Subject: servo motor for our feed axes

We build milling machines and need a brushless AC servo motor for their feed axes, with tachometer, commutation sensors and holding brake. We'd take 1,500 a year.

It must give 19.5 Nm continuously at 3,000 rpm, and 58 Nm for half a second, in 40 °C air with no fan or liquid. It must also creep evenly enough for finishing cuts. The belt or coupling loads the middle of the shaft end with 1,500 N and pushes 400 N toward the motor. Bearings should last 15,000 hours at a mean 1,000 rpm without regreasing. With power off, the brake must hold 12 Nm.

Our amplifier stays: 300 V DC link, 32 A continuous, 100 A peak, 24 V for the brake, 15 V for sensors. It expects three switching signals 120 electrical degrees apart and a three-phase tachometer signal of 3 V per 1,000 rpm. Our cables end in a MIL-C-5015 shell 28 power plug, which arrives from the shaft side, and a 12-way M23 signal plug.

The machine has an FF165 mounting: 130 mm pilot bore, four M10 threads on a 165 mm circle, and a pad 140 mm square that the motor may not overhang at the sides or below. The shaft end is plain, 24 k6 by 50 mm, with an M8 centre thread. Some machines add an encoder, so we need a second shaft end, 12 mm by 20 mm, at the back. Behind the mounting face there is 470 mm, second shaft end included, and above the shaft's centre 145 mm. Coolant splashes everywhere: IP65. Two people lift it in, so 28 kg at most.

We aim at a works cost of €700, with tooling under €150,000. You wind, turn, mill, grind and press in house, and your suppliers offer castings of every kind, forgings, extrusions, mouldings, sintered and sheet-metal parts, plating and electronics.

**Design reasoning**

**What the torque asks of 140 mm**

19.5 Nm at 3,000 rpm (314 rad/s) is 6.1 kW, from a body no wider than its 140 mm pad and cooled only by its skin. The pad caps the diameter, so length is what I can choose.

I take a rotor 74 mm across in a 75 mm bore, which leaves a 0.5 mm gap. With a 180 mm stack the shear in the gap is 19.5 / (2π × 0.037² × 0.18) = 12.6 kPa, reasonable for a closed motor. A 120 mm stack would need 18.9 kPa, half as much current again, and so 2.25 times the copper heat per millimetre of stack. Using all the permitted length would allow 226 mm and run cooler, but with a quarter more sheets, copper and magnets against the €700. I keep 180.

The rotor has six poles of samarium-cobalt arcs, 3.6 thick, on a steel core. Ferrite is cheaper, but at about 0.4 T remanence it would put only 0.4 × 3.6 / 4.5 = 0.32 T across gap and bandage. I count on 0.7 T. Each phase has six coils of six turns in series, 36 turns, and two phases carry current at a time: 2 × 36 × 2 × 0.7 × 0.18 × 0.037 × 29 A = 19.5 Nm. Three times that current, 87 A, covers the peak. At 0.67 Nm/A the back EMF at full speed is 0.67 × 314 = 210 V, which fits under 300 V.

A turn is nine 0.8 mm wires, 4.5 mm² in all. Carrying 29 A for two thirds of the time makes 5.2 A/mm², and in 2.3 kg of hot copper that is about 180 W. The housing's skin is about 0.2 m², so at 12 W/m²K it runs some 75 K over the air, before iron loss and before what the flange carries away. I count on the flange to hold it near 105 °C over the stack, 85 K above the workshop. This is the tightest point of the design. The ribs earn their place, and a 150 °C thermal switch sits on the end turns.

For even creep, each pole is six short magnets, and each ring of magnets is turned 1.67° from the last, spreading the pole edges over one slot pitch. A 0.4 mm glass bandage holds them. One 26 g magnet pulls 0.026 × 0.035 × 314² = 90 N, which makes about 7 MPa in the glass.

**A steel stack in an aluminium tube**

The housing could be cast with a core, but its section is the same all along. I make it a sawn 6063 extrusion with ribs and four hollow corners: one inexpensive die, and the ribs come free. The hollows leave 12.3 mm from a mounting bolt's axis to the nearest wall, enough for an M10 head.

Aluminium outgrows steel by 0.0000114 per kelvin. Over 124 mm and 85 K that is 0.12 mm, more than the 0.1 mm shrink fit. So the stack goes in hot with epoxy round it, which cures at 150 °C and fills the play. Cooling by 130 K then gives a grip of 0.18, and 0.06 remains when warm. Through the thinnest wall, 7.2 mm, that is still about 3.9 MPa, or 2,500 Nm at a friction of 0.15. A 5 mm dowel under the nameplate clocks the stack and backs up the joint.

**Belt pull, thrust and heat growth**

The bearings stand 271.5 mm apart, and the belt pulls 46 mm ahead of the front one. That bearing carries 1,500 × 317.5 / 271.5 = 1,754 N, with the rotor's weight about 1,790 N. A 6206 (19.5 kN) lasts (19.5 / 1.79)³ = 1,290 million turns, or 21,500 hours at 1,000 rpm. The 400 N thrust is under a quarter of the radial load, too little to shorten that. The rear 6205 carries under 300 N.

At the root of the 24 mm shaft end, bending is 28 MPa and peak torsion 21 MPa, with a 0.8 mm radius. The sharper circlip groove sees 1,500 N × 38 mm on 28.6 mm, or 25 MPa; a notch factor of 3 makes 75, easy for C45 at about 250 in fatigue.

One bearing must slide. Fixing the rear one would keep the brake's gap steady, but the shaft end would then shift about 0.25 mm against the mounting face as the motor warms. I fix the front one, with a circlip on the shaft and a retainer plate in the flange. The rear one slides against a 140 N wave spring, with an O-ring to stop its outer ring creeping round.

**The brake and its moving gap**

I buy a 15 Nm permanent-magnet brake, 82 mm across. It can't nest inside the end turns, which leave 79 mm, so it goes behind the rear bearing, in the barrel of the rear shield.

The price of the fixed front bearing shows here. Over 315 mm and 75 K, an average since the ends run cooler than the stack, the housing gains 0.27 mm on the shaft and closes the gap. Shims set 0.45 mm cold, which leaves 0.18 warm. Every brake has to be tried for pull-in when cold.

**Signals behind the brake**

A nine-tooth tachometer stator surrounds one six-pole ring magnet. Three Hall latches, not in the model yet, go 40° apart on a small board and face a second ring. With three pole pairs, 40° is the 120 electrical degrees wanted. A steel plate separates the two. The tachometer and board share one carrier with slots that allow 6° each way, so the signals are timed by turning it and then clamping.

**Shells, leads and seals**

Flange, rear shield, rear cover and connector box are gravity die castings in A356. Pressure dies would give thinner walls, but four of them at 1,500 a year don't suit the tooling limit. Gravity dies ask for draft, rounded corners and machined seats. Eight M6 screws hold the flange, which carries the whole motor. Four do for the rear shield.

Stator and tachometer sheets justify progressive dies, the stator alone taking 540,000 a year. Shaft, core, end plates, carrier and hubs are turned, and the shaft's seats ground. Retainer, shims and magnetic shield are cut from sheet, and the plate under the connector box is milled.

Phase leads rise from the rear end turns through a bushed hole into the connector box, whose receptacle faces the shaft. Brake leads come forward through a grommet in the rear shield and join them. The earth lead has its own screw in the housing. Signal leads stay in the rear compartment and leave through the M23 receptacle on the barrel.

O-rings close the spigots and the cover, flat gaskets the box and power receptacle, FKM lip seals both shaft ends. Bonded seals sit under the cover screws, and sealant fills the retainer's threads.

**Putting it together, and getting back in**

The wound stack goes into the hot housing. The rotor, already carrying both bearings and the flange, enters from the front. The shield follows from the rear with the brake body on it, then shims and armature, tachometer, magnetic shield, position magnet, board and cover. The connector box, its receptacle and the nameplate come last.

Three screws open the cover for work on the feedback. The brake body is screwed on from inside the shield, so changing it means taking off the feedback, armature and shield, and unsoldering its leads in the connector box. I accept that for a part that only holds.

**Check against the brief**

- 19.5 Nm continuous at 40 °C without a fan: to be tested, once iron loss and the flange's share are worked out; if it runs too hot, the stack must grow. Speed: met on voltage, 210 V of 300.
- 58 Nm peak: 87 A of 100 by calculation; saturation to be tested.
- Even creep: to be tested.
- Shaft loads: met, 75 MPa of 250. Bearing life: 21,500 hours against 15,000 by load; grease life in the heat to be worked out, with a hotter grade if need be, and tested.
- Brake: 15 Nm against 12 once it has closed, to be confirmed hot by its maker; pull-in across the cold gap to be tested, and the rear bearing fixed instead if it fails.
- Amplifier current: 29 A of 32 by calculation, resting on the 0.7 T; to be worked out with the skew, then tested. Tachometer voltage and Hall timing: to be tested. Plugs: shell 28 and 12-way M23, met; contact layouts to be asked of the buyer.
- Mounting and both shaft ends: met, pilot 130 j6, four 11 mm holes on 165, 24 k6 × 50 with M8, 12 × 20 behind. The 140 mm pad: open, as the shells are 140 before tolerance and paint and must shrink.
- Length behind the face: met, 424 of 470 mm. Height over the shaft: met, 131 of 145 mm, at the receptacle's flange; room for the M23 plug and cable is still to be worked out.
- IP65: to be tested.
- Mass: estimated at 23 kg, and nearer 25 when I add up the pieces. Met either way, against 28; to be weighed.
- €700 and €150,000: not costed. The extrusion, gravity dies, stack length and bought brake serve them.

Two weak spots stay with me. If the motor gets hot enough to open the thermal switch, I estimate only 0.08 mm of brake gap; if tolerances can close it, a cooler switch must go in. And the rear shield has thick bosses and pads fed through a thinner web, so the first castings must be cut open behind the pads to look for shrinkage.

design.py (build123d, millimetres) builds the pieces and their assembly, and ends with product, the parts list, where each made piece names the folder of its shop programs. Its other words: bodies: what moves as one, the first standing still; joins: how the copies of a body hold; joints: a tree, each at 0 in the pose drawn; flexible: thin and springy; cables: drawn only; order: each copy with the way it comes from, and how far; show: about six seconds of the product at work; stands: false if it is held, hung or bolted down; mounted: what a wall, door or bench holds; in_place: wound, tied or threaded where it sits; yearly: how many are made in a year; spec: the ratings, loads, sizes and flows of such a product; drives: what moves each axis; tools: tool points with their payload; tolerances: datums, sizes and fits that matter, by piece. Part 1 of 2:

FILE: design.py
"""Brushless AC servo motor, 140 mm flange, 19.5 Nm at 3,000 rpm, with tachometer, Hall sensors and holding brake."""
import math

from build123d import *


# Round pieces are built along Z, which runs rearward from the mounting face; Y is up.
DRAFT = 1.5
LEAD_IN = 0.5
SPIGOT_PLAY = 0.08
BEARING_GRIP = 0.01  # k5, and k6 on the shaft end
SHRINK_GRIP = 0.05  # rotor core, H7 on a ground seat
END_PLATE_GRIP = 0.075  # aluminium on steel: 0.035 is left at 120 C
STATOR_GRIP = 0.1  # shrunk and bonded hot, so that the housing still grips the stack when the motor is warm
BOND_LINE = 0.04
TAP_DRILL = {2.5: 2.05, 3: 2.5, 4: 3.3, 6: 5, 8: 6.8}
CLEARANCE = {2.5: 2.9, 3: 3.4, 4: 4.5, 6: 6.6}
PITCH = {2.5: 0.45, 3: 0.5, 4: 0.7, 6: 1, 8: 1.25}
CORD, GROOVE_W, GROOVE_DEPTH = 2, 2.8, 1.5  # O-rings and their grooves
GASKET_T, GASKET_GAP = 1, 0.8  # free and squeezed
INNER_SCREW = 14  # the M4 screws of brake, carrier and connector base
WASHER, TOOTH_WASHER, BONDED_SEAL = (9, 4.3, 0.8), (8, 4.3, 0.5), (7, 4.5, 1)  # for M4: outside, bore, thickness

# Front flange: IEC 60072 FF165, pilot 130 j6
FRAME, FLANGE_T, FLANGE_R = 140, 16, 10
AXIS_HEIGHT = FRAME / 2
PILOT_D, PILOT_H = 130, 3.5
BOLT_CIRCLE, BOLT_HOLE = 165, 11
RECESS_D, RECESS_FLOOR_D, RECESS_Z, CAST_R = 102, 97, 5.5, 3
JAW_PAD_D, JAW_PAD_W, JAW_PAD_Z = 97, 22, -2.5
TIE_CIRCLE, TIE_M, TIE_SCREW = 142, 6, 20
TIE_ANGLES = [corner + side for corner in (45, 135, 225, 315) for side in (-15, 15)]
TIE_SINK_D, TIE_SINK, TIE_SCALLOP_D = 12.5, 8, 18
JACK_M, JACK_ANGLES, JACK_THREAD, JACK_DRILLED, JACK_SCALLOP_D = 8, (45, 135, 225), 9, 13, 13
LOCATOR_ANGLE = 315
SEAL_D, SEAL_W, SEAL_Z, SEAL_BOSS_D, SEAL_BOSS_FOOT_D = 52, 7, 3.5, 56, 61
SEAL_STOP_D = 46
FRONT_BEARING, FRONT_BEARING_Z = (30, 62, 16), 13  # 6206
FRONT_BEARING_END = FRONT_BEARING_Z + FRONT_BEARING[2]
FRONT_HUB_END = FRONT_BEARING_END - 0.2  # the narrowest outer ring still stands proud, so that the retainer clamps it
FRONT_HUB_D, POCKET_D, POCKET_Z, POCKET_LEAN = 80, 113, 11.5, 1.5
SPIGOT_D, SPIGOT_L, SPIGOT_LEAD, GROOVE_AT = 125, 8, 1, 2.5
RETAINER_CIRCLE, RETAINER_M, RETAINER_SCREWS = 69, 4, 3
RETAINER_D, RETAINER_T, RETAINER_BORE, RETAINER_SCREW, RETAINER_THREAD = 82, 3, 54, 12, 11
RETAINER_SINK_D = 2.24 * RETAINER_M  # ISO 10642; flush heads stay 4 clear of the winding

# Housing
HOUSING_END = 320
HOUSING_L = HOUSING_END - FLANGE_T
FACE_W, CORNER_R = 92, 10
RIBS, RIB_W, RIB_PITCH, RIB_H, RIB_R = 3, 2, 6, 4, 0.8
RAW_BORE, STOP_W = 122, 4  # the stator's shoulder
TIE_THREAD, TIE_DRILLED = 17, 20
REAR_TIE_ANGLES = (30, 150, 210, 330)  # the rear shield's screws
LEAD_HOLE, LEAD_BUSH_BORE, LEAD_BUSH_HEAD, LEAD_BUSH_L = 24, 21, (27, 1.5), 9
PLATE_L, PLATE_W, PLATE_T, PLATE_X, PLATE_Y = 75, 38, 0.5, 68.5, 6
PIN_D, PIN_L, PIN_SPAN, PIN_HEAD_D, PIN_HEAD_H, PIN_NOTCH, PIN_DRILLED = 2, 5, 71, 3.6, 1.3, 2.2, 5.5
DOT_D, DOT_T, DOT_X, DOT_Y = 30, 0.15, 155, 4

# Stator
STATOR_D, STATOR_BORE, STACK_Z, SHEET_T, SHEETS = 124, 75, 64, 0.5, 360
STACK_L = SHEETS * SHEET_T
STACK_END = STACK_Z + STACK_L
POLES, SLOTS, TOOTH_W, SLOT_MOUTH, SLOT_TOP, SLOT_FLOOR, SLOT_R = 6, 36, 3.5, 2, 38.5, 54, 1
SLOT_ANGLE = 360 / SLOTS
COIL_SPAN, PHASE_STEP, FIRST_SLOT = 5, 4, 5  # in slots
LINK_D, LINK_RISE = 2.4, 8  # the links from coil to coil
LINER_T, LINER_CUFF, WEDGE_R = 0.25, 3, SLOT_TOP + 1
TIER_H, TIER_PITCH, TIER_START, END_TURN_R, END_TURN_LAP = 8, 8.5, 3, (54.5, 60), 7
OVERHANG = TIER_START + 2 * TIER_PITCH + TIER_H
COIL_L = STACK_L + TIER_START + TIER_H + OVERHANG
DOWEL_D, DOWEL_L, DOWEL_GRIP, DOWEL_PLAY, DOWEL_SHEETS = 5, 10, 0.02, 0.1, range(10, 21)  # these sheets lie with their notch up, the others with it down
DOWEL_Z, NOTCH_FLOOR = STACK_Z + (DOWEL_SHEETS.start + DOWEL_SHEETS.stop) / 2 * SHEET_T, FRAME / 2 - DOWEL_L - DOWEL_PLAY
CUTOUT_D, CUTOUT_H, CUTOUT_R, CUTOUT_ANGLE = 9, 4, 56, 25

# Rotor and shaft
SHAFT_END_D, SHAFT_END_L = 24, 50  # DIN 748 shaft end 24 k6 x 50
CENTRE_M, CENTRE_THREAD, CENTRE_DRILLED, CENTRE_MOUTH = 8, 19, 25, 12  # DIN 332-D M8
SHOULDER_D, CORE_SEAT_D, COLLAR_D, COLLAR_W, WAIST_D = 37, 35, 40, 8, 32
CORE_D, CORE_LAND, CORE_RELIEF_D = 66, 40, 41
MAGNET_T, MAGNET_ARC, MAGNET_RINGS, BANDAGE_T = 3.6, 48, 6, 0.4
MAGNET_L = STACK_L / MAGNET_RINGS
MAGNET_D = CORE_D + 2 * MAGNET_T
END_PLATE_T, END_PLATE_L, END_PLATE_RIM_D = 5, 9, 64
REAR_BEARING, REAR_BEARING_Z = (25, 52, 15), 285  # 6205
REAR_BEARING_END = REAR_BEARING_Z + REAR_BEARING[2]
NECK_D, BRAKE_SEAT_D, HUB_SEAT_D, HUB_FLAT = 24, 20, 16, 0.5
SECOND_END_D, SECOND_END_L = 12, 20  # second shaft end for an encoder
FRONT_CLIP, BRAKE_CLIP = (28.6, 1.5, 3.5), (19, 1.2, 2.6)  # DIN 471: groove, thickness, width
CLIP_PLAY = 0.1
KEY_W, KEY_L, KEY_DEPTH, HUB_KEYWAY, KEY_GRIP = 6, 18, 3.5, 2.8, 0.02  # DIN 6885 A

# Rear shield, from the housing's end face
SHIELD_T, BARREL_D, BARREL_L = 5, 124, 45
PAD_ANGLES, PAD_W, PAD_R, PAD_END = (65, 115), 30, 66, 38
SIGNAL_ANGLE, SIGNAL_Z, SIGNAL_SEAT_R = PAD_ANGLES[0], 22, 64
WEB_Z, WEB_BACK_Z, NOSE_D, ROOM_D, ROOM_MOUTH_D = -15, -6.5, 123, 107, 109
REAR_HUB_D, SHAFT_HOLE, SPRING_ROOM, SLIDE_PLAY = 62, 30, 2.4, 0.01
REAR_HUB_Z = REAR_BEARING_Z - HOUSING_END - 1
CREEP_RING_Z = REAR_BEARING_Z + REAR_BEARING[2] / 2 - HOUSING_END  # an O-ring keeps the sliding outer ring from turning
CREEP_RING_D, CREEP_GROOVE_D = 51.5, 55.4  # squeezed only 15%, so that the wave spring can shift the bearing
LIP_D, LIP_L, LIP_GROOVE_AT = 118, 6, 1.2  # the cover's spigot
BOSS_R, BOSS_W, BOSS_Z, BOSS_M, BOSS_THREAD, BOSS_DRILLED = 49, 12, 32, 4, 12, 15
BOSS_ROOT = 7  # from a boss's hole into the wall, toward which it widens
BOSS_FLARE = BOSS_W / 2 / math.cos(math.radians(30)) + BOSS_ROOT * math.tan(math.radians(30))
CARRIER_ANGLES, COVER_ANGLES = (30, 150, 270), (90, 210, 330)
BUSH_D, BUSH_BORE, BUSH_HEAD, BUSH_R, BUSH_ANGLE = 8, 5, (10, 1.5), 46, 120  # grommet for the brake's leads
SPRING_D, SPRING_BORE, SPRING_T, SPRING_WAVES, SPRING_PRESS = 51.8, 44.2, 0.6, 4, 0.2

# Holding brake
BRAKE_D, BRAKE_L, BRAKE_BODY_L, BRAKE_BORE, BRAKE_GAP, BRAKE_Z = 82, 32.5, 24, 35, 0.3, 312
BRAKE_CIRCLE, BRAKE_M, BRAKE_THREAD, BRAKE_COIL = 72, 4, 10, (50, 66)
ARMATURE_D, ARMATURE_T, ARMATURE_FLANGE_D, ARMATURE_HUB_D, ARMATURE_HUB_AT = 80, 4.2, 66, 32, 10
ARMATURE_Z = BRAKE_Z + 0.15  # the gap is set to 0.45 cold; the warm housing closes it to about 0.2
SHIM_D, SHIM_T, SHIM_PLAY = 32, 0.5, 0.4  # one on each side of the armature's hub
BRAKE_HUB_Z, BRAKE_END = ARMATURE_Z + ARMATURE_HUB_AT - SHIM_T, ARMATURE_Z + BRAKE_L + SHIM_T
KEY_Z = (BRAKE_HUB_Z + BRAKE_END) / 2

# Feedback unit
CARRIER_Z = HOUSING_END + BOSS_Z
CARRIER_D, CARRIER_T, CUP_D, CUP_L, CUP_BORE, CUP_SHOULDER = 111, 4, 84, 22, 66, 5
TIMING_ARC, NOTCH_W, NOTCH_R, NOTCH_CORNER = 12, 20, 43, 4
TACHO_D, TACHO_BORE, TACHO_SHEETS, TACHO_TEETH = 70, 41, 20, 9
TACHO_TOOTH_W, TACHO_MOUTH, TACHO_SLOT_R, TACHO_COIL_T, TACHO_COIL_R = 6, 3, (22, 31), 3.25, (22.5, 29.5)
TACHO_COAT, TACHO_COAT_D = 0.25, 64  # slot insulation; the bore and the stack's seat stay bare
TACHO_OVERHANG = TACHO_COAT + TACHO_COIL_T
TACHO_Z, TACHO_L = CARRIER_Z + CUP_SHOULDER, TACHO_SHEETS * SHEET_T
RING_D, RING_BORE, TACHO_RING_W, POSITION_RING_W = 40, 32, 8, 4
HUB_SHOULDER_D, HUB_SHOULDER_W, HUB_COLLAR_D, HUB_COLLAR_L, SET_M, SET_L, SET_AT = 35, 1, 26, 10, 4, 5, 3.5
TACHO_HUB_Z = TACHO_Z + (TACHO_L - TACHO_RING_W) / 2
TACHO_HUB_L = TACHO_RING_W + HUB_SHOULDER_W + HUB_COLLAR_L
POSITION_HUB_Z = TACHO_HUB_Z + TACHO_HUB_L
POSITION_HUB_L = HUB_SHOULDER_W + POSITION_RING_W + HUB_COLLAR_L
HUB_SEAT_END = POSITION_HUB_Z + POSITION_HUB_L + 1
SCREEN_Z, SCREEN_T, SCREEN_BORE = CARRIER_Z + CUP_L, 2, 29
POST_CIRCLE, POST_M, POST_L, POST_AF, POST_STUD, POST_THREAD, POST_DRILLED, POST_ANGLES = 77, 3, 8, 5.5, 8, 8, 10, (20, 110, 200, 290)
BOARD_Z, BOARD_T, BOARD_D, BOARD_HOLE, BOARD_SCREW = SCREEN_Z + SCREEN_T + POST_L, 1.6, CUP_D, 3.2, 6
HALL_R, HALL_ANGLES = (RING_D + RING_BORE) / 4, (230, 270, 310)  # 120 electrical degrees apart
PASS_R, PASS_ANGLE, PLUG_HOLE = 26, 160, 12  # way for the tachometer's leads; the board comes off over their plug
PH_PITCH, PH_DEPTH, PH_H, PH_WALL, PH_FLOOR, PH_MATED, PH_GRIP = 2, 4.5, 6, 0.5, 1.5, 8, 0.04  # JST PH
SIGNAL_WAYS, SIGNAL_HEADER_R, TACHO_WAYS, TACHO_HEADER_R, TACHO_HEADER_ANGLE = 9, 34, 4, 36, PASS_ANGLE

# Rear cover
COVER_Z, COVER_L, COVER_END_D, COVER_R = HOUSING_END + BARREL_L, 39, 122, 2
COVER_END = COVER_Z + COVER_L
COVER_WALL, COVER_END_WALL, COVER_SCREW, COVER_BOSS_D, COVER_BOSS_L = 4, 5, 55, 32, 9
COVER_SINK_D, COVER_SINK, COLUMN_Z, COLUMN_ROOT = 8, 5, 8, 10.5  # the screws sit flush, on columns tied to the wall
REAR_SEAL_D, REAR_SEAL_STOP_D = 22, 16

# Connector base and box: Z is up, X runs along the motor
BOX_X, FOOT, FOOT_R, BASE_T, FOOT_T = 290, 68, 2, 10, 7.5
BASE_Z = FRAME + GASKET_GAP
BOX_Z = BASE_Z + BASE_T + GASKET_GAP
BOX_SCREW_SPAN, BOX_M, BOX_SCREW = 60, 4, 16
BASE_SCREW_SPAN, BASE_SINK_D, BASE_SINK, WINDOW, WINDOW_R = 30, 8, 4.2, 46, 4
BASE_HOLE, BAY_W, BAY_R = 28, 19, 5  # the bay leaves the housing open for the earth lug
GASKET_NOTCH = FOOT - BOX_SCREW_SPAN + CLEARANCE[BOX_M]
EARTH_AT, EARTH_SCREW, LUG_T, LUG_D, LUG_BARREL = (-4, -18), 8, 0.8, 8, (5, 8)
BOX_W, BOX_H, BOX_L, BOX_TOP_L, BOX_R = 52, 47.5, 53, 47.5, 2.5  # the cast hood stands clear between the front screws' heads
BOX_WALL, BOX_FRONT_WALL, POWER_HOLE, POWER_THREAD, POWER_DRILLED = 4, 10, 36, 7, 8
POWER_H = 24

POWER_FLANGE, POWER_FLANGE_T, POWER_FLANGE_R, POWER_SPAN, POWER_M, POWER_SCREW = 50.8, 3.2, 5, 39.7, 3, 10
POWER_D, POWER_L = 44.5, 20
POWER_MOUTH, POWER_DEPTH = 39.5, 16
POWER_TAIL_D, POWER_TAIL_L, POWER_INSERT_D = 35.5, 9, 32
POWER_PIN_R, POWER_PIN_D, PILOT_PIN_D, POWER_PIN_OUT, POWER_CUP = 10.5, 3.6, 1.6, 13, 5

# Signal receptacle: M23 x 1, twelve contacts
SIGNAL_FLANGE, SIGNAL_FLANGE_T, SIGNAL_FLANGE_R, SIGNAL_SPAN, SIGNAL_M, SIGNAL_SCREW = 25, 2.5, 2.5, 19.8, 2.5, 8
SIGNAL_D, SIGNAL_L, SIGNAL_THREAD_L, SIGNAL_NECK_D, SIGNAL_MOUTH, SIGNAL_DEPTH = 23, 21, 10, 21, 19, 9
SIGNAL_HOLE, SIGNAL_TAIL, SIGNAL_INSERT_D, SIGNAL_THREAD, SIGNAL_DRILLED = 20, 5, 17, 6.5, 8
SIGNAL_PIN_D, SIGNAL_PIN_OUT, SIGNAL_PIN_RINGS = 1, 6, ((6, 9), (2.3, 3))


def polar(radius, angle, z=0):
    return (radius * math.cos(math.radians(angle)), radius * math.sin(math.radians(angle)), z)


def around(radius, angles, z=0):
    return [polar(radius, angle, z) for angle in angles]


def square(span):
    return [(x * span / 2, y * span / 2) for x, y in ((1, 1), (-1, 1), (-1, -1), (1, -1))]


def half_section(*corners):
    """Sketch of a turned piece from corners (diameter, z); a third number chamfers that corner, a negative one rounds it."""
    with BuildSketch(Plane.XZ) as sketch:
        with BuildLine():
            Polyline(*[(d / 2, z) for d, z, *_ in corners], close=True)
        make_face()
        for d, z, size in (corner for corner in corners if len(corner) == 3):
            corner = sketch.vertices().sort_by_distance((d / 2, z, 0))[0]
            if size > 0:
                chamfer(corner, size)
            else:
                fillet(corner, -size)
    return sketch.sketch


def o_ring_groove(d, start, end):
    return [(d, start), (d - 2 * GROOVE_DEPTH, start), (d - 2 * GROOVE_DEPTH, end), (d, end)]


def bore(d, depth):
    """A flat-bottomed hole down from each current location."""
    Cylinder(d / 2, depth, align=(Align.CENTER, Align.CENTER, Align.MAX), mode=Mode.SUBTRACT)


def tapped(size, thread, drilled):
    bore(size, thread)
    bore(TAP_DRILL[size], drilled)


def disc(d, length, z=0, mode=Mode.ADD):
    with Locations((0, 0, z)):
        Cylinder(d / 2, length, align=(Align.CENTER, Align.CENTER, Align.MIN), mode=mode)


def sector(inner, outer, angle):
    """Sketch of a ring's sector, centred on X."""
    with BuildSketch() as sketch:
        with BuildLine():
            a = CenterArc((0, 0), inner, -angle / 2, angle)
            b = CenterArc((0, 0), outer, -angle / 2, angle)
            Line(a @ 0, b @ 0)
            Line(a @ 1, b @ 1)
        make_face()
    return sketch.sketch


def facing_forward(z):
    """The plane across the axis at z, for holes that are drilled from the front."""
    return Plane.XY.offset(z).location * Rot(0, 180, 0)


def radial(angle, radius, z):
    """The plane that faces outward at that angle; its X runs along the motor."""
    return Plane(polar(radius, angle, z), x_dir=(0, 0, 1), z_dir=polar(1, angle))


# ---------------------------------------------------------------- shells

FLANGE_SPIGOT_END = FLANGE_T + SPIGOT_L
FLANGE_RECESS = [(RECESS_FLOOR_D, RECESS_Z, -CAST_R), (SEAL_BOSS_FOOT_D, RECESS_Z, -CAST_R)]
FLANGE_POCKET = [(FRONT_HUB_D + POCKET_LEAN, POCKET_Z, -CAST_R), (POCKET_D - POCKET_LEAN, POCKET_Z, -CAST_R)]


def jaw_pads():
    """Three cast pads in the recess, on which the chuck grips."""
    with BuildPart() as pads:
        with BuildSketch(Plane.XY.offset(RECESS_Z + 1)):
            with PolarLocations(RECESS_D / 2, 3, 60):
                Rectangle(RECESS_D - JAW_PAD_D + 6, JAW_PAD_W)
        extrude(amount=JAW_PAD_Z - RECESS_Z - 1, taper=2 * DRAFT)
        with Locations((0, 0, JAW_PAD_Z)):
            Cone(JAW_PAD_D / 2 + 1, JAW_PAD_D / 2 + 0.5, RECESS_Z - JAW_PAD_Z + 1, align=(Align.CENTER, Align.CENTER, Align.MIN), mode=Mode.SUBTRACT)
    return pads.part


def make_front_flange():
    pads = jaw_pads()
    spigot = SPIGOT_D - SPIGOT_PLAY
    with BuildPart() as flange:
        with BuildSketch():
            RectangleRounded(FRAME, FRAME, FLANGE_R)
        extrude(amount=FLANGE_T, taper=DRAFT)
        disc(POCKET_D + 2, FLANGE_T, mode=Mode.SUBTRACT)
        revolve(half_section(
            (PILOT_D, FLANGE_T), (PILOT_D, -PILOT_H, LEAD_IN), (RECESS_D, -PILOT_H), *FLANGE_RECESS, (SEAL_BOSS_D, SEAL_Z),
            (SEAL_D, SEAL_Z, LEAD_IN), (SEAL_D, SEAL_Z + SEAL_W), (SEAL_STOP_D, SEAL_Z + SEAL_W), (SEAL_STOP_D, FRONT_BEARING_Z),
            (FRONT_BEARING[1], FRONT_BEARING_Z), (FRONT_BEARING[1], FRONT_HUB_END, LEAD_IN), (FRONT_HUB_D, FRONT_HUB_END), *FLANGE_POCKET,
            (POCKET_D, FLANGE_SPIGOT_END), (spigot, FLANGE_SPIGOT_END, SPIGOT_LEAD),
            *o_ring_groove(spigot, FLANGE_T + GROOVE_AT + GROOVE_W, FLANGE_T + GROOVE_AT), (spigot, FLANGE_T)), Axis.Z)
        add(pads)
        with PolarLocations(BOLT_CIRCLE / 2, 4, 45):
            Hole(BOLT_HOLE / 2)
        with Locations(*around(TIE_CIRCLE / 2, TIE_ANGLES)):
            bore(TIE_SCALLOP_D, PILOT_H)
            disc(TIE_SINK_D, TIE_SINK, mode=Mode.SUBTRACT)
            Hole(CLEARANCE[TIE_M] / 2)
        with Locations(*around(PILOT_D / 2, (*JACK_ANGLES, LOCATOR_ANGLE))):
            bore(JACK_SCALLOP_D, PILOT_H)
            disc(TAP_DRILL[JACK_M], JACK_DRILLED, mode=Mode.SUBTRACT)
        with Locations(*around(PILOT_D / 2, JACK_ANGLES)):
            disc(JACK_M, JACK_THREAD, mode=Mode.SUBTRACT)
        with Locations((0, 0, FRONT_HUB_END)), PolarLocations(RETAINER_CIRCLE / 2, RETAINER_SCREWS):
            tapped(RETAINER_M, RETAINER_THREAD, FRONT_HUB_END)
    return flange.part


def frame_outline():
    """The square with recessed corners that housing and rear shield share."""
    with BuildSketch() as outline:
        Rectangle(FRAME, FACE_W)
        Rectangle(FACE_W, FRAME)
        fillet(outline.vertices().sort_by_distance((0, 0, 0))[:4], CORNER_R)
    return outline.sketch


def housing_section():
    plain = frame_outline()
    with BuildSketch() as section:
        add(plain)
        with PolarLocations((FRAME - RIB_H) / 2, 4):
            with Locations(*[(0, side * (FACE_W / 2 - (RIB_PITCH + RIB_W) / 2 - k * RIB_PITCH)) for side in (-1, 1) for k in range(RIBS)]):
                Rectangle(RIB_H, RIB_PITCH - RIB_W, mode=Mode.SUBTRACT)
        fillet([v for v in section.vertices() if max(abs(v.X), abs(v.Y)) > FRAME / 2 - RIB_H - 0.1], RIB_R)
    return section.sketch


HOUSING_TOP = Plane((0, FRAME / 2, -FLANGE_T), x_dir=(0, 0, 1), z_dir=(0, 1, 0))  # its X counts from the mounting face
STOP_Z = STACK_Z - FLANGE_T


def make_housing():
    with BuildPart() as housing:
        extrude(housing_section(), amount=HOUSING_L, dir=(0, 0, 1))
        mouth = SPIGOT_D + 2 * SPIGOT_LEAD
        revolve(half_section(
            (0, 0), (mouth, 0), (SPIGOT_D, SPIGOT_LEAD), (SPIGOT_D, STOP_Z - STOP_W), (RAW_BORE, STOP_Z - STOP_W), (RAW_BORE, STOP_Z),
            (STATOR_D, STOP_Z), (STATOR_D, STOP_Z + STACK_L), (SPIGOT_D, STOP_Z + STACK_L + 2), (SPIGOT_D, HOUSING_L - SPIGOT_LEAD),
            (mouth, HOUSING_L), (0, HOUSING_L)), Axis.Z, mode=Mode.SUBTRACT)
        with Locations(*[Pos(p) * facing_forward(0) for p in around(TIE_CIRCLE / 2, TIE_ANGLES)], *around(TIE_CIRCLE / 2, REAR_TIE_ANGLES, HOUSING_L)):
            tapped(TIE_M, TIE_THREAD, TIE_DRILLED)
        with Locations(HOUSING_TOP * Pos(BOX_X, 0)):
            bore(LEAD_HOLE, FRAME / 8)
            with Locations(*square(BASE_SCREW_SPAN), EARTH_AT):
                bore(BOX_M, FRAME / 8)
        with Locations(HOUSING_TOP * Pos(DOWEL_Z, 0)):  # under the nameplate, which keeps the dowel in
            bore(DOWEL_D - DOWEL_GRIP, DOWEL_L)
        with Locations(HOUSING_TOP * Pos(PLATE_X, PLATE_Y)), GridLocations(PIN_SPAN, 0, 2, 1):
            bore(PIN_D, PIN_DRILLED)
    return housing.part


def shield_barrel():
    """The rear shield's barrel as cast, with a pad for the signal receptacle on either side."""
    foot = BARREL_D + 2 * (BARREL_L - SHIELD_T) * math.tan(math.radians(1))
    with BuildPart() as barrel:
        revolve(half_section(
            (0, 1), (foot + 2 * CAST_R, 1), (foot + 2 * CAST_R, SHIELD_T), (foot, SHIELD_T, -CAST_R / 2), (BARREL_D, BARREL_L), (0, BARREL_L)), Axis.Z)
        with BuildSketch(Plane.XY.offset(SHIELD_T)):
            with Locations(*[Rot(0, 0, angle) * Pos(PAD_R, 0) for angle in PAD_ANGLES]):
                Rectangle(PAD_W / 2, PAD_W, align=(Align.MAX, Align.CENTER))
        extrude(amount=PAD_END - SHIELD_T, taper=DRAFT)
    return barrel.part


def shield_bosses(top):
    with BuildPart() as bosses:
        with BuildSketch(Plane.XY.offset(WEB_BACK_Z)):
            with PolarLocations(BOSS_R, 6, CARRIER_ANGLES[0]):
                Circle(BOSS_W / 2)
                Polygon(polar(BOSS_W / 2, 120)[:2], polar(BOSS_W / 2, 240)[:2], (BOSS_ROOT, -BOSS_FLARE), (BOSS_ROOT, BOSS_FLARE), align=None)
        extrude(amount=top - WEB_BACK_Z, taper=DRAFT)
    return bosses.part


def make_rear_shield():
    barrel, bosses = shield_barrel(), shield_bosses(BOSS_Z)
    spigot, lip, lip_end = SPIGOT_D - SPIGOT_PLAY, LIP_D - SPIGOT_PLAY, BARREL_L + LIP_L
    seat, seat_floor, brake_floor = REAR_BEARING[1] + SLIDE_PLAY, REAR_BEARING_END + SPRING_ROOM - HOUSING_END, BRAKE_Z - HOUSING_END
    with BuildPart() as shield:
        extrude(frame_outline(), amount=SHIELD_T, dir=(0, 0, 1), taper=DRAFT)
        add(barrel)
        revolve(half_section(
            (0, REAR_HUB_Z), (REAR_HUB_D, REAR_HUB_Z, LEAD_IN), (REAR_HUB_D, WEB_Z), (NOSE_D, WEB_Z, LEAD_IN), (NOSE_D, -SPIGOT_L - SPIGOT_LEAD), (spigot, -SPIGOT_L + SPIGOT_LEAD),
            *o_ring_groove(spigot, -GROOVE_AT - GROOVE_W, -GROOVE_AT), (spigot, 0), (lip, 0),
            *o_ring_groove(lip, BARREL_L + LIP_GROOVE_AT, BARREL_L + LIP_GROOVE_AT + GROOVE_W), (lip, lip_end, LEAD_IN), (0, lip_end)), Axis.Z)
        revolve(half_section((0, WEB_BACK_Z), (ROOM_D, WEB_BACK_Z, -CAST_R), (ROOM_MOUTH_D, lip_end), (0, lip_end)), Axis.Z, mode=Mode.SUBTRACT)
        add(bosses)
        revolve(half_section(
            (0, REAR_HUB_Z), (seat + 2 * LEAD_IN, REAR_HUB_Z), (seat, REAR_HUB_Z + LEAD_IN), (seat, seat_floor), (SHAFT_HOLE, seat_floor), (SHAFT_HOLE, brake_floor),
            (BRAKE_D, brake_floor), (BRAKE_D, BOSS_Z), (CARRIER_D, BOSS_Z), (CARRIER_D, lip_end - LEAD_IN), (CARRIER_D + 2 * LEAD_IN, lip_end), (0, lip_end)), Axis.Z, mode=Mode.SUBTRACT)
        disc(CREEP_GROOVE_D, GROOVE_W, CREEP_RING_Z - GROOVE_W / 2, mode=Mode.SUBTRACT)
        with Locations(*around(TIE_CIRCLE / 2, REAR_TIE_ANGLES, SHIELD_T)):
            bore(CLEARANCE[TIE_M], SHIELD_T)
        with Locations(*around(BOSS_R, CARRIER_ANGLES + COVER_ANGLES, BOSS_Z)):
            tapped(BOSS_M, BOSS_THREAD, BOSS_DRILLED)
        with PolarLocations(BRAKE_CIRCLE / 2, 4, 45):
            bore(CLEARANCE[BRAKE_M], -WEB_Z)
        with Locations(polar(BUSH_R, BUSH_ANGLE)):
            bore(BUSH_D, -WEB_Z)
        with Locations(radial(SIGNAL_ANGLE, SIGNAL_SEAT_R, SIGNAL_Z)):
            Box(SIGNAL_FLANGE + 8, PAD_W + 4, 3, align=(Align.CENTER, Align.CENTER, Align.MIN), mode=Mode.SUBTRACT)
            bore(SIGNAL_HOLE, SIGNAL_SEAT_R - ROOM_D / 2 + 2)
            with Locations(*square(SIGNAL_SPAN)):
                tapped(SIGNAL_M, SIGNAL_THREAD, SIGNAL_DRILLED)
    return shield.part


COVER_FLOOR, COVER_MOUTH_D = COVER_L - COVER_END_WALL, BARREL_D - 2 * COVER_WALL - 0.4
COVER_INSIDE = [(COVER_BOSS_D, COVER_L - COVER_BOSS_L), (COVER_BOSS_D + 1, COVER_FLOOR, -CAST_R), (COVER_END_D - 2 * COVER_WALL, COVER_L - COVER_WALL, -COVER_R)]


def cover_columns():
    foot = COVER_L - COVER_WALL + 1
    with BuildPart() as columns:
        with BuildSketch(Plane.XY.offset(foot)):
            with PolarLocations(BOSS_R, len(COVER_ANGLES), COVER_ANGLES[0]):
                Circle(BOSS_W / 2)
                Rectangle(COLUMN_ROOT, BOSS_W, align=(Align.MIN, Align.CENTER))
        extrude(amount=COLUMN_Z - foot, taper=DRAFT)
    return columns.part


def make_rear_cover():
    columns = cover_columns()
    with BuildPart() as cover:
        revolve(half_section(
            (BARREL_D, 0, 0.3), (COVER_END_D, COVER_L, -COVER_R), (REAR_SEAL_D, COVER_L, LEAD_IN), (REAR_SEAL_D, COVER_L - SEAL_W),
            (REAR_SEAL_STOP_D, COVER_L - SEAL_W), (REAR_SEAL_STOP_D, COVER_L - COVER_BOSS_L), *COVER_INSIDE,
            (COVER_MOUTH_D, LIP_L + 1), (LIP_D, LIP_L + 1), (LIP_D, 0, LEAD_IN)), Axis.Z)
        add(columns)
        with Locations(*around(BOSS_R, COVER_ANGLES, COVER_L)):
            CounterBoreHole(CLEARANCE[BOSS_M] / 2, COVER_SINK_D / 2, COVER_SINK)
    return cover.part


def make_connector_base():
    with BuildPart() as base:
        with BuildSketch():
            RectangleRounded(FOOT, FOOT, FOOT_R)
            Circle(BASE_HOLE / 2, mode=Mode.SUBTRACT)
            RectangleRounded(BAY_W, WINDOW / 2, BAY_R, align=(Align.CENTER, Align.MAX), mode=Mode.SUBTRACT)
        extrude(amount=BASE_T)
        with Locations((0, 0, BASE_T)):
            with Locations(*square(BASE_SCREW_SPAN)):
                CounterBoreHole(CLEARANCE[BOX_M] / 2, BASE_SINK_D / 2, BASE_SINK)
            with Locations(*square(BOX_SCREW_SPAN)):
                Hole(BOX_M / 2)
    return base.part


def box_hood(front, wall=0, bottom=0):
    """The connector box's hood from x = front, or with a wall the room inside it."""
    slope = (BOX_L - BOX_TOP_L) / (BOX_H - FOOT_T)
    narrowing = math.tan(math.radians(DRAFT))
    with BuildPart() as hood:
        for z in (bottom, BOX_H - wall):
            rear = -FOOT / 2 + BOX_L - (z - FOOT_T) * slope - wall
            start = front + z * narrowing
            with BuildSketch(Plane.XY.offset(z)):
                with Locations(((start + rear) / 2, 0)):
                    Rectangle(rear - start, BOX_W - 2 * wall - 2 * (z - FOOT_T) * narrowing)
        loft(ruled=True)
        fillet([e for e in hood.edges() if e.center().Z > 1 and (wall or e.center().X > front + 5)], BOX_R)
    return hood.part


BOX_FRONT = Plane((-FOOT / 2, 0, POWER_H), x_dir=(0, -1, 0), z_dir=(-1, 0, 0))


def make_connector_box():
    hood, room = box_hood(-FOOT / 2 - 3), box_hood(-FOOT / 2 + BOX_FRONT_WALL, BOX_WALL)
    with BuildPart() as box:
        with BuildSketch():
            RectangleRounded(FOOT, FOOT, FOOT_R)
        extrude(amount=FOOT_T, taper=DRAFT)
        add(hood)
        add(room, mode=Mode.SUBTRACT)
        split(bisect_by=BOX_FRONT, keep=Keep.BOTTOM)
        with Locations(*square(BOX_SCREW_SPAN)):
            Hole(CLEARANCE[BOX_M] / 2)
        with Locations(BOX_FRONT):
            bore(POWER_HOLE, BOX_FRONT_WALL + 3)
            with Locations(*square(POWER_SPAN)):
                tapped(POWER_M, POWER_THREAD, POWER_DRILLED)
    return box.part


def make_box_gasket():
    with BuildPart() as gasket:
        with BuildSketch():
            Rectangle(FOOT, FOOT)
            RectangleRounded(WINDOW, WINDOW, WINDOW_R, mode=Mode.SUBTRACT)
            with Locations(*square(FOOT)):  # notches round the screws
                RectangleRounded(GASKET_NOTCH, GASKET_NOTCH, CLEARANCE[BOX_M] / 2, mode=Mode.SUBTRACT)
        extrude(amount=GASKET_T)
    return gasket.part


def make_receptacle_gasket():
    with BuildPart() as gasket:
        with BuildSketch():
            RectangleRounded(POWER_FLANGE, POWER_FLANGE, POWER_FLANGE_R)
            Circle(POWER_HOLE / 2, mode=Mode.SUBTRACT)
            with Locations(*square(POWER_SPAN)):
                Circle(CLEARANCE[POWER_M] / 2, mode=Mode.SUBTRACT)
        extrude(amount=GASKET_T)
    return gasket.part


def make_nameplate():
    with BuildPart() as plate:
        with BuildSketch():
            RectangleRounded(PLATE_L, PLATE_W, 1)
            with GridLocations(PLATE_L, 0, 2, 1):
                SlotCenterToCenter(PLATE_L - PIN_SPAN, PIN_NOTCH, mode=Mode.SUBTRACT)
        extrude(amount=PLATE_T)
    return plate.part


# ---------------------------------------------------------------- rotor

END_SEAT, FRONT_SEAT, REAR_SEAT = SHAFT_END_D + BEARING_GRIP, FRONT_BEARING[0] + BEARING_GRIP, REAR_BEARING[0] + BEARING_GRIP
CORE_SEAT, BRAKE_SEAT, HUB_SEAT = CORE_SEAT_D + SHRINK_GRIP, BRAKE_SEAT_D - 0.02, HUB_SEAT_D - 0.02
END_PLATE_BORE = CORE_SEAT - END_PLATE_GRIP
COLLAR_END, CORE_SEAT_END, SHAFT_TAIL = STACK_Z - END_PLATE_T, STACK_END + END_PLATE_T + 1, COVER_END + SECOND_END_L
SHAFT_FRONT = [(END_SEAT, -SHAFT_END_L, 1), (END_SEAT, 0, -0.8), (FRONT_SEAT, 0, 1), (FRONT_SEAT, FRONT_BEARING_END), (SHOULDER_D, FRONT_BEARING_END, LEAD_IN),
               (SHOULDER_D, COLLAR_END - COLLAR_W, -0.8), (COLLAR_D, COLLAR_END - COLLAR_W, LEAD_IN)]
SHAFT_REAR = [(SECOND_END_D, SHAFT_TAIL, 1), (SECOND_END_D, HUB_SEAT_END), (HUB_SEAT, HUB_SEAT_END, LEAD_IN), (HUB_SEAT, TACHO_HUB_Z),
              (BRAKE_SEAT, TACHO_HUB_Z, LEAD_IN), (BRAKE_SEAT, BRAKE_HUB_Z), (NECK_D, BRAKE_HUB_Z, 0.3), (NECK_D, REAR_BEARING_END + 2), (REAR_SEAT, REAR_BEARING_END),
              (REAR_SEAT, REAR_BEARING_Z), (WAIST_D, REAR_BEARING_Z, LEAD_IN), (WAIST_D, CORE_SEAT_END + 4), (CORE_SEAT, CORE_SEAT_END), (CORE_SEAT, COLLAR_END),
              (COLLAR_D, COLLAR_END, LEAD_IN)]
CLIP_GROOVES = [(FRONT_CLIP[0], FRONT_BEARING_Z - FRONT_CLIP[1] - CLIP_PLAY, FRONT_BEARING_Z), (BRAKE_CLIP[0], BRAKE_END, BRAKE_END + BRAKE_CLIP[1] + CLIP_PLAY)]


def make_shaft():
    with BuildPart() as shaft:
        revolve(half_section((0, -SHAFT_END_L), *SHAFT_FRONT, *SHAFT_REAR[::-1], (0, SHAFT_TAIL)), Axis.Z)
        for d, start, end in CLIP_GROOVES:
            revolve(half_section((d, start), (COLLAR_D, start), (COLLAR_D, end), (d, end)), Axis.Z, mode=Mode.SUBTRACT)
        with Locations(facing_forward(-SHAFT_END_L)):
            tapped(CENTRE_M, CENTRE_THREAD, CENTRE_DRILLED)
            CounterSinkHole(CENTRE_M / 2, CENTRE_MOUTH / 2, CENTRE_THREAD, 60)
        with BuildSketch(radial(90, BRAKE_SEAT_D / 2 - KEY_DEPTH, KEY_Z)):
            SlotOverall(KEY_L, KEY_W - KEY_GRIP)
        extrude(amount=KEY_W, mode=Mode.SUBTRACT)
        with BuildSketch(radial(90, HUB_SEAT_D / 2 - HUB_FLAT, TACHO_HUB_Z + TACHO_RING_W)):
            Rectangle(HUB_SEAT_END - TACHO_HUB_Z, HUB_SEAT_D, align=(Align.MIN, Align.CENTER))
        extrude(amount=2 * HUB_FLAT, mode=Mode.SUBTRACT)
    return shaft.part


def make_rotor_core():
    with BuildPart() as core:
        revolve(half_section(
            (CORE_SEAT_D, 0, 1), (CORE_D, 0, LEAD_IN), (CORE_D, STACK_L, LEAD_IN), (CORE_SEAT_D, STACK_L, 1), (CORE_SEAT_D, STACK_L - CORE_LAND),
            (CORE_RELIEF_D, STACK_L - CORE_LAND), (CORE_RELIEF_D, CORE_LAND), (CORE_SEAT_D, CORE_LAND)), Axis.Z)
    return core.part


def make_end_plate():
    """Locates the magnets, carries the bandage's edge and, inside its rim, the balancing putty."""
    with BuildPart() as plate:
        revolve(half_section(
            (END_PLATE_BORE, 0, LEAD_IN), (MAGNET_D, 0), (MAGNET_D, END_PLATE_L, LEAD_IN), (END_PLATE_RIM_D, END_PLATE_L),
            (END_PLATE_RIM_D, END_PLATE_T), (END_PLATE_BORE, END_PLATE_T, LEAD_IN)), Axis.Z)
    return plate.part


def make_magnet():
    with BuildPart() as magnet:
        extrude(sector((CORE_D + BOND_LINE) / 2, MAGNET_D / 2, MAGNET_ARC), amount=MAGNET_L, dir=(0, 0, 1))
    return magnet.part


def make_bandage():
    return make_ring(MAGNET_D + 2 * BANDAGE_T, MAGNET_D, STACK_L + 2 * END_PLATE_T)


def make_bearing_retainer():
    with BuildPart() as retainer:
        with BuildSketch():
            Circle(RETAINER_D / 2)
            Circle(RETAINER_BORE / 2, mode=Mode.SUBTRACT)
        extrude(amount=RETAINER_T)
        with Locations((0, 0, RETAINER_T)), PolarLocations(RETAINER_CIRCLE / 2, RETAINER_SCREWS):
            CounterSinkHole(CLEARANCE[RETAINER_M] / 2, RETAINER_SINK_D / 2, counter_sink_angle=90)
    return retainer.part


def make_lip_seal(shaft_d, outside):
    """Open side at z = 0."""
    heel = shaft_d + 0.3 * (outside - shaft_d)
    with BuildPart() as seal:
        revolve(half_section(
            (outside, 0), (outside, SEAL_W, LEAD_IN), (shaft_d + 1.5, SEAL_W), (shaft_d + 1.5, 3.5), (shaft_d - 0.3, 2), (shaft_d + 1.2, 0.8),
            (heel, 0.8), (heel - 1, 1.6), (heel - 1, SEAL_W - 1.5), (outside - 3.5, SEAL_W - 1.5), (outside - 3, 0)), Axis.Z)
    return seal.part


def make_garter_spring():
    with BuildPart() as spring:
        Torus((FRONT_BEARING[0] + 0.3 * (SEAL_D - FRONT_BEARING[0])) / 2 + 0.25, 0.75)
    return spring.part


# ---------------------------------------------------------------- stator

def slot_half_width(radius, inset=0):
    """The slots lie between parallel teeth."""
    half = math.radians(SLOT_ANGLE / 2)
    return radius * math.tan(half) - (TOOTH_W / 2 + inset) / math.cos(half)


def slot_sketch(inset=0, top=SLOT_TOP):
    floor = SLOT_FLOOR - inset
    with BuildSketch() as slot:
        Polygon(*[(r, side * slot_half_width(r, inset)) for r, side in ((top, -1), (floor, -1), (floor, 1), (top, 1))], align=None)
        fillet(slot.vertices().group_by(Axis.X)[-1], SLOT_R - inset)
    return slot.sketch


def make_stator_lamination():
    slot = slot_sketch()
    with BuildPart() as lamination:
        with BuildSketch():
            Circle((STATOR_D + STATOR_GRIP) / 2)
            Circle(STATOR_BORE / 2, mode=Mode.SUBTRACT)
            with PolarLocations(0, SLOTS):
                add(slot, mode=Mode.SUBTRACT)
            with PolarLocations(SLOT_TOP, SLOTS):
                Rectangle(4, SLOT_MOUTH, mode=Mode.SUBTRACT)
            with Locations((NOTCH_FLOOR, 0)):
                Rectangle(DOWEL_D, DOWEL_D + DOWEL_PLAY, align=(Align.MIN, Align.CENTER), mode=Mode.SUBTRACT)
        extrude(amount=SHEET_T)
    return lamination.part


def make_slot_liner():
    slot, inside = slot_sketch(), slot_sketch(LINER_T, SLOT_TOP - 1)
    with BuildPart() as liner:
        with BuildSketch():
            add(slot)
            add(inside, mode=Mode.SUBTRACT)
        extrude(amount=STACK_L + 2 * LINER_CUFF)
    return liner.part


def make_slot_wedge():
    with BuildPart() as wedge:
        with BuildSketch():
            Polygon(*[(r, side * slot_half_width(r, LINER_T)) for r, side in ((SLOT_TOP, -1), (WEDGE_R, -1), (WEDGE_R, 1), (SLOT_TOP, 1))], align=None)
        extrude(amount=STACK_L + 2 * LINER_CUFF)
    return wedge.part


def make_stator_coil():
    """Six turns of nine strands: two sides five slots apart, and end turns laid back over the yoke to pass the other phases."""
    side, half_span = slot_sketch(LINER_T, WEDGE_R), COIL_SPAN * SLOT_ANGLE / 2
    end_turn = sector(*END_TURN_R, 2 * half_span + END_TURN_LAP)
    with BuildPart() as coil:
        for z in (0, COIL_L - TIER_H):
            extrude(Plane.XY.offset(z) * end_turn, amount=TIER_H, dir=(0, 0, 1))
        fillet([e for e in coil.edges() if math.hypot(*tuple(e @ 0.5)[:2]) > END_TURN_R[1] - 0.1], 2.5)
        with BuildSketch():
            with PolarLocations(0, 2, -half_span, 4 * half_span):
                add(side)
        extrude(amount=COIL_L)
        with BuildSketch(Plane.XY, Plane.XY.offset(COIL_L - TIER_H)):
            with PolarLocations(SLOT_FLOOR, 2, -half_span, 4 * half_span):
                Rectangle(4, 2 * slot_half_width(SLOT_FLOOR - 4, LINER_T))
        extrude(amount=TIER_H)
    return coil.part


# ---------------------------------------------------------------- brake

def make_brake_magnet():
    with BuildPart() as body:
        revolve(half_section(
            (BRAKE_BORE, 0), (BRAKE_D - SPIGOT_PLAY, 0, LEAD_IN), (BRAKE_D - SPIGOT_PLAY, BRAKE_BODY_L, LEAD_IN), (BRAKE_COIL[1], BRAKE_BODY_L),
            (BRAKE_COIL[1], BRAKE_BODY_L - 2), (BRAKE_COIL[0], BRAKE_BODY_L - 2), (BRAKE_COIL[0], BRAKE_BODY_L), (BRAKE_BORE, BRAKE_BODY_L)), Axis.Z)
        with PolarLocations(BRAKE_CIRCLE / 2, 4, 45):
            disc(BRAKE_M, BRAKE_THREAD, mode=Mode.SUBTRACT)
    return body.part


def make_brake_armature():
    """Armature plate, flat spring and hub, riveted together; drawn released."""
    face = BRAKE_BODY_L + BRAKE_GAP
    with BuildPart() as armature:
        revolve(half_section(
            (BRAKE_SEAT_D, ARMATURE_HUB_AT, LEAD_IN), (ARMATURE_HUB_D, ARMATURE_HUB_AT), (ARMATURE_HUB_D, face), (ARMATURE_D, face), (ARMATURE_D, face + ARMATURE_T),
            (ARMATURE_FLANGE_D, face + ARMATURE_T), (ARMATURE_FLANGE_D, BRAKE_L, LEAD_IN), (BRAKE_SEAT_D, BRAKE_L)), Axis.Z)
        Box(KEY_W, BRAKE_SEAT_D / 2 + HUB_KEYWAY, BRAKE_L, align=(Align.CENTER, Align.MIN, Align.MIN), mode=Mode.SUBTRACT)
    return armature.part


def make_brake_shim():
    """Notched to pass the key. The pair is picked from 0.1 to 0.9 thick in steps of 0.05, 1 in all; both are drawn at the middle size"""
    with BuildPart() as shim:
        with BuildSketch():
            Circle(SHIM_D / 2)
            Circle((BRAKE_SEAT_D + SHIM_PLAY) / 2, mode=Mode.SUBTRACT)
            RectangleRounded(KEY_W + 2 * SHIM_PLAY, BRAKE_SEAT_D / 2 + HUB_KEYWAY + SHIM_PLAY, LEAD_IN, align=(Align.CENTER, Align.MIN), mode=Mode.SUBTRACT)
        extrude(amount=SHIM_T)
    return shim.part

# ---------------------------------------------------------------- feedback

def make_feedback_carrier():
    """Turned in its slots to time the Hall signals against the back EMF, then clamped."""
    with BuildPart() as carrier:
        revolve(half_section(
            (CUP_BORE, 0), (CARRIER_D - SPIGOT_PLAY, 0, LEAD_IN), (CARRIER_D - SPIGOT_PLAY, CARRIER_T), (CUP_D, CARRIER_T), (CUP_D, CUP_L, LEAD_IN),
            (TACHO_D, CUP_L, LEAD_IN), (TACHO_D, CUP_SHOULDER), (CUP_BORE, CUP_SHOULDER)), Axis.Z)
        with BuildSketch():
            for angle in CARRIER_ANGLES + COVER_ANGLES:
                SlotArc(Edge.make_circle(BOSS_R, start_angle=angle - TIMING_ARC / 2, end_angle=angle + TIMING_ARC / 2), CLEARANCE[BOSS_M])
            with Locations(Rot(0, 0, SIGNAL_ANGLE) * Pos(NOTCH_R + NOTCH_W / 2, 0)):
                RectangleRounded(NOTCH_W, NOTCH_W, NOTCH_CORNER)
        extrude(amount=CARRIER_T, mode=Mode.SUBTRACT)
        with Locations(*around(POST_CIRCLE / 2, POST_ANGLES, CUP_L)):
            tapped(POST_M, POST_THREAD, POST_DRILLED)
    return carrier.part


def tacho_slots(inset=0):
    with BuildSketch() as slots:
        Circle(TACHO_SLOT_R[1] - inset)
        Circle(TACHO_SLOT_R[0] + inset, mode=Mode.SUBTRACT)
        with PolarLocations(sum(TACHO_SLOT_R) / 2, TACHO_TEETH):
            Rectangle(TACHO_SLOT_R[1] / 2, TACHO_TOOTH_W + 2 * inset, mode=Mode.SUBTRACT)
        with PolarLocations(TACHO_BORE / 2, TACHO_TEETH, 180 / TACHO_TEETH):
            Rectangle(4, TACHO_MOUTH - 2 * inset)
    return slots.sketch


def make_tacho_lamination():
    slots = tacho_slots()
    with BuildPart() as lamination:
        with BuildSketch():
            Circle((TACHO_D - 2 * BOND_LINE) / 2)
            Circle(TACHO_BORE / 2, mode=Mode.SUBTRACT)
            add(slots, mode=Mode.SUBTRACT)
        extrude(amount=SHEET_T)
    return lamination.part


def make_tacho_insulation():
    """Epoxy powder, fused onto the slots' walls and both ends of the teeth: it keeps the wire off the punched edges."""
    slots, coated = tacho_slots(), tacho_slots(TACHO_COAT)
    with BuildPart() as insulation:
        with BuildSketch(Plane.XY.offset(-TACHO_COAT)):
            Circle(TACHO_COAT_D / 2)
            Circle(TACHO_BORE / 2, mode=Mode.SUBTRACT)
            add(coated, mode=Mode.SUBTRACT)
        extrude(amount=TACHO_L + 2 * TACHO_COAT)
        with BuildSketch():
            Circle(TACHO_D / 2)
            add(slots, mode=Mode.SUBTRACT)
        extrude(amount=TACHO_L, mode=Mode.SUBTRACT)
    return insulation.part


def make_tacho_coil():
    with BuildPart() as coil:
        with BuildSketch(Plane.YZ.offset(TACHO_COIL_R[0])):
            RectangleRounded(TACHO_TOOTH_W + 2 * TACHO_OVERHANG, TACHO_L + 2 * TACHO_OVERHANG, TACHO_OVERHANG)
            Rectangle(TACHO_TOOTH_W + 2 * TACHO_COAT, TACHO_L + 2 * TACHO_COAT, mode=Mode.SUBTRACT)
        extrude(amount=TACHO_COIL_R[1] - TACHO_COIL_R[0])
    return coil.part


RING_SEAT = RING_BORE - BOND_LINE
TACHO_HUB = [(RING_SEAT, 0, 0.3), (RING_SEAT, TACHO_RING_W), (HUB_SHOULDER_D, TACHO_RING_W), (HUB_SHOULDER_D, TACHO_RING_W + HUB_SHOULDER_W),
             (HUB_COLLAR_D, TACHO_RING_W + HUB_SHOULDER_W), (HUB_COLLAR_D, TACHO_HUB_L, LEAD_IN)]
POSITION_HUB = [(HUB_SHOULDER_D, 0), (HUB_SHOULDER_D, HUB_SHOULDER_W), (RING_SEAT, HUB_SHOULDER_W), (RING_SEAT, HUB_SHOULDER_W + POSITION_RING_W, 0.3),
                (HUB_COLLAR_D, HUB_SHOULDER_W + POSITION_RING_W), (HUB_COLLAR_D, POSITION_HUB_L, LEAD_IN)]


def make_hub(outside):
    """A magnet ring's hub, clocked by a set screw on the shaft's flat."""
    length = outside[-1][1]
    with BuildPart() as hub:
        revolve(half_section((HUB_SEAT_D, 0, LEAD_IN), *outside, (HUB_SEAT_D, length, LEAD_IN)), Axis.Z)
        with Locations(radial(90, HUB_COLLAR_D / 2, length - SET_AT)):
            bore(SET_M, HUB_COLLAR_D / 2)
    return hub.part


def make_tacho_hub():
    return make_hub(TACHO_HUB)


def make_position_hub():
    return make_hub(POSITION_HUB)


def make_post_disc(hole, way, thickness):
    with BuildPart() as plate:
        with BuildSketch():
            Circle(BOARD_D / 2)
            Circle(SCREEN_BORE / 2, mode=Mode.SUBTRACT)
            with Locations(*around(POST_CIRCLE / 2, POST_ANGLES)):
                Circle(hole / 2, mode=Mode.SUBTRACT)
            with Locations(polar(PASS_R, PASS_ANGLE)):
                Circle(way / 2, mode=Mode.SUBTRACT)
        extrude(amount=thickness)
    return plate.part


def make_magnetic_shield():
    return make_post_disc(CLEARANCE[POST_M], BUSH_D, SCREEN_T)


def make_sensor_board():
    return make_post_disc(BOARD_HOLE, PLUG_HOLE, BOARD_T)


def make_header(ways):
    """JST PH shrouded header, its row along Y."""
    with BuildPart() as header:
        Box(PH_DEPTH, (ways + 1) * PH_PITCH, PH_H, align=(Align.CENTER, Align.CENTER, Align.MIN))
        with Locations((0, 0, PH_FLOOR)):
            Box(PH_DEPTH - 2 * PH_WALL, (ways + 1) * PH_PITCH - 2 * PH_WALL, PH_H, align=(Align.CENTER, Align.CENTER, Align.MIN), mode=Mode.SUBTRACT)
            Box(PH_DEPTH, PH_PITCH, PH_H, align=(Align.MIN, Align.CENTER, Align.MIN), mode=Mode.SUBTRACT)  # keyway
    return header.part


def make_plug(ways):
    with BuildPart() as plug:
        with Locations((0, 0, PH_FLOOR)):
            Box(PH_DEPTH - 2 * PH_WALL + PH_GRIP, (ways + 1) * PH_PITCH - 2 * PH_WALL + PH_GRIP, PH_H - PH_FLOOR, align=(Align.CENTER, Align.CENTER, Align.MIN))
            Box(PH_DEPTH / 2, PH_PITCH, PH_H - PH_FLOOR, align=(Align.MIN, Align.CENTER, Align.MIN))  # key
        with Locations((0, 0, PH_H)):
            Box(PH_DEPTH, (ways + 1) * PH_PITCH, PH_MATED - PH_H, align=(Align.CENTER, Align.CENTER, Align.MIN))
    return plug.part


# ---------------------------------------------------------------- receptacles: flange face at z = 0, mouth toward +Z

POWER_MOUTH_Z = POWER_FLANGE_T + POWER_L


def make_power_shell():
    with BuildPart() as shell:
        with BuildSketch():
            RectangleRounded(POWER_FLANGE, POWER_FLANGE, POWER_FLANGE_R)
            Circle(POWER_INSERT_D / 2, mode=Mode.SUBTRACT)
            with Locations(*square(POWER_SPAN)):
                Circle(CLEARANCE[POWER_M] / 2, mode=Mode.SUBTRACT)
        extrude(amount=POWER_FLANGE_T)
        revolve(half_section(
            (POWER_INSERT_D, -POWER_TAIL_L), (POWER_TAIL_D, -POWER_TAIL_L, LEAD_IN), (POWER_TAIL_D, POWER_FLANGE_T), (POWER_D - 1.5, POWER_FLANGE_T), (POWER_D - 1.5, POWER_FLANGE_T + 2),
            (POWER_D, POWER_FLANGE_T + 3), (POWER_D, POWER_MOUTH_Z, 0.8), (POWER_MOUTH, POWER_MOUTH_Z, LEAD_IN), (POWER_MOUTH, POWER_MOUTH_Z - POWER_DEPTH),
            (POWER_INSERT_D, POWER_MOUTH_Z - POWER_DEPTH)), Axis.Z)
        with Locations((0, POWER_MOUTH / 2, POWER_MOUTH_Z - POWER_DEPTH)):  # polarising key
            Box(3, 3, POWER_DEPTH - 2, align=(Align.CENTER, Align.CENTER, Align.MIN))
    return shell.part


POWER_PINS, PILOT_PINS = around(POWER_PIN_R, (45, 135, 225, 315)), around(POWER_PIN_R, (0, 90, 180, 270))
SIGNAL_PINS = [polar(radius, 360 * k / count) for radius, count in SIGNAL_PIN_RINGS for k in range(count)]
POWER_FACE, SIGNAL_FACE = POWER_MOUTH_Z - POWER_DEPTH, SIGNAL_L - SIGNAL_DEPTH


def make_insert(d, back, face, *contacts):
    with BuildPart() as insert:
        disc(d, face - back, back)
        for pin_d, places in contacts:
            with Locations(*places):
                Hole(pin_d / 2)
    return insert.part


def make_contact(d, back, tip):
    with BuildPart() as contact:
        disc(d, tip - back, back)
        fillet(contact.edges().sort_by(Axis.Z)[-1], 0.4 * d)
    return contact.part


def make_earth_lug():
    with BuildPart() as lug:
        with BuildSketch():
            Circle(LUG_D / 2)
            with Locations((LUG_D / 2, 0)):
                SlotCenterToCenter(LUG_D, LUG_BARREL[0] + 0.4)
            Circle(CLEARANCE[BOX_M] / 2, mode=Mode.SUBTRACT)
        extrude(amount=LUG_T)
        with BuildSketch(Plane.XY.offset(LUG_T)):
            with Locations((LUG_D, 0)):
                Circle(LUG_BARREL[0] / 2)
                Circle(LUG_BARREL[0] / 2 - LUG_T, mode=Mode.SUBTRACT)
        extrude(amount=LUG_BARREL[1])
    return lug.part


def make_signal_shell():
    with BuildPart() as shell:
        with BuildSketch():
            RectangleRounded(SIGNAL_FLANGE, SIGNAL_FLANGE, SIGNAL_FLANGE_R)
            Circle(SIGNAL_INSERT_D / 2, mode=Mode.SUBTRACT)
            with Locations(*square(SIGNAL_SPAN)):
                Circle(CLEARANCE[SIGNAL_M] / 2, mode=Mode.SUBTRACT)
        extrude(amount=SIGNAL_FLANGE_T)
        revolve(half_section(
            (SIGNAL_INSERT_D, -SIGNAL_TAIL), (SIGNAL_HOLE - 0.2, -SIGNAL_TAIL, LEAD_IN), (SIGNAL_HOLE - 0.2, 0), (SIGNAL_NECK_D, 0), (SIGNAL_NECK_D, SIGNAL_L - SIGNAL_THREAD_L),
            (SIGNAL_D, SIGNAL_L - SIGNAL_THREAD_L, LEAD_IN), (SIGNAL_D, SIGNAL_L, LEAD_IN), (SIGNAL_MOUTH, SIGNAL_L, 0.3), (SIGNAL_MOUTH, SIGNAL_L - SIGNAL_DEPTH),
            (SIGNAL_INSERT_D, SIGNAL_L - SIGNAL_DEPTH)), Axis.Z)
    return shell.part


# ---------------------------------------------------------------- standard parts

def make_cap_screw(size, length):
    head, key = {2.5: (4.5, 2), 3: (5.5, 2.5), 4: (7, 3), 6: (10, 5)}[size]
    with BuildPart() as screw:
        revolve(half_section((0, -length), (size, -length, 0.6 * PITCH[size]), (size, 0), (head, 0), (head, size, 0.1 * size), (0, size)), Axis.Z)
        with BuildSketch(Plane.XY.offset(size)):
            RegularPolygon(key / 2, 6, major_radius=False)
        extrude(amount=-0.55 * size, mode=Mode.SUBTRACT)
    return screw.part


def make_countersunk_screw():
    with BuildPart() as screw:
        revolve(half_section(
            (0, -RETAINER_SCREW), (RETAINER_M, -RETAINER_SCREW, 0.4), (RETAINER_M, (RETAINER_M - RETAINER_SINK_D) / 2), (RETAINER_SINK_D, 0), (0, 0)), Axis.Z)
        with BuildSketch():
            RegularPolygon(1.25, 6, major_radius=False)
        extrude(amount=-1.8, mode=Mode.SUBTRACT)
    return screw.part


def make_dowel():
    with BuildPart() as dowel:
        disc(DOWEL_D, DOWEL_L)
        chamfer(dowel.edges().filter_by(GeomType.CIRCLE), 0.3)
    return dowel.part
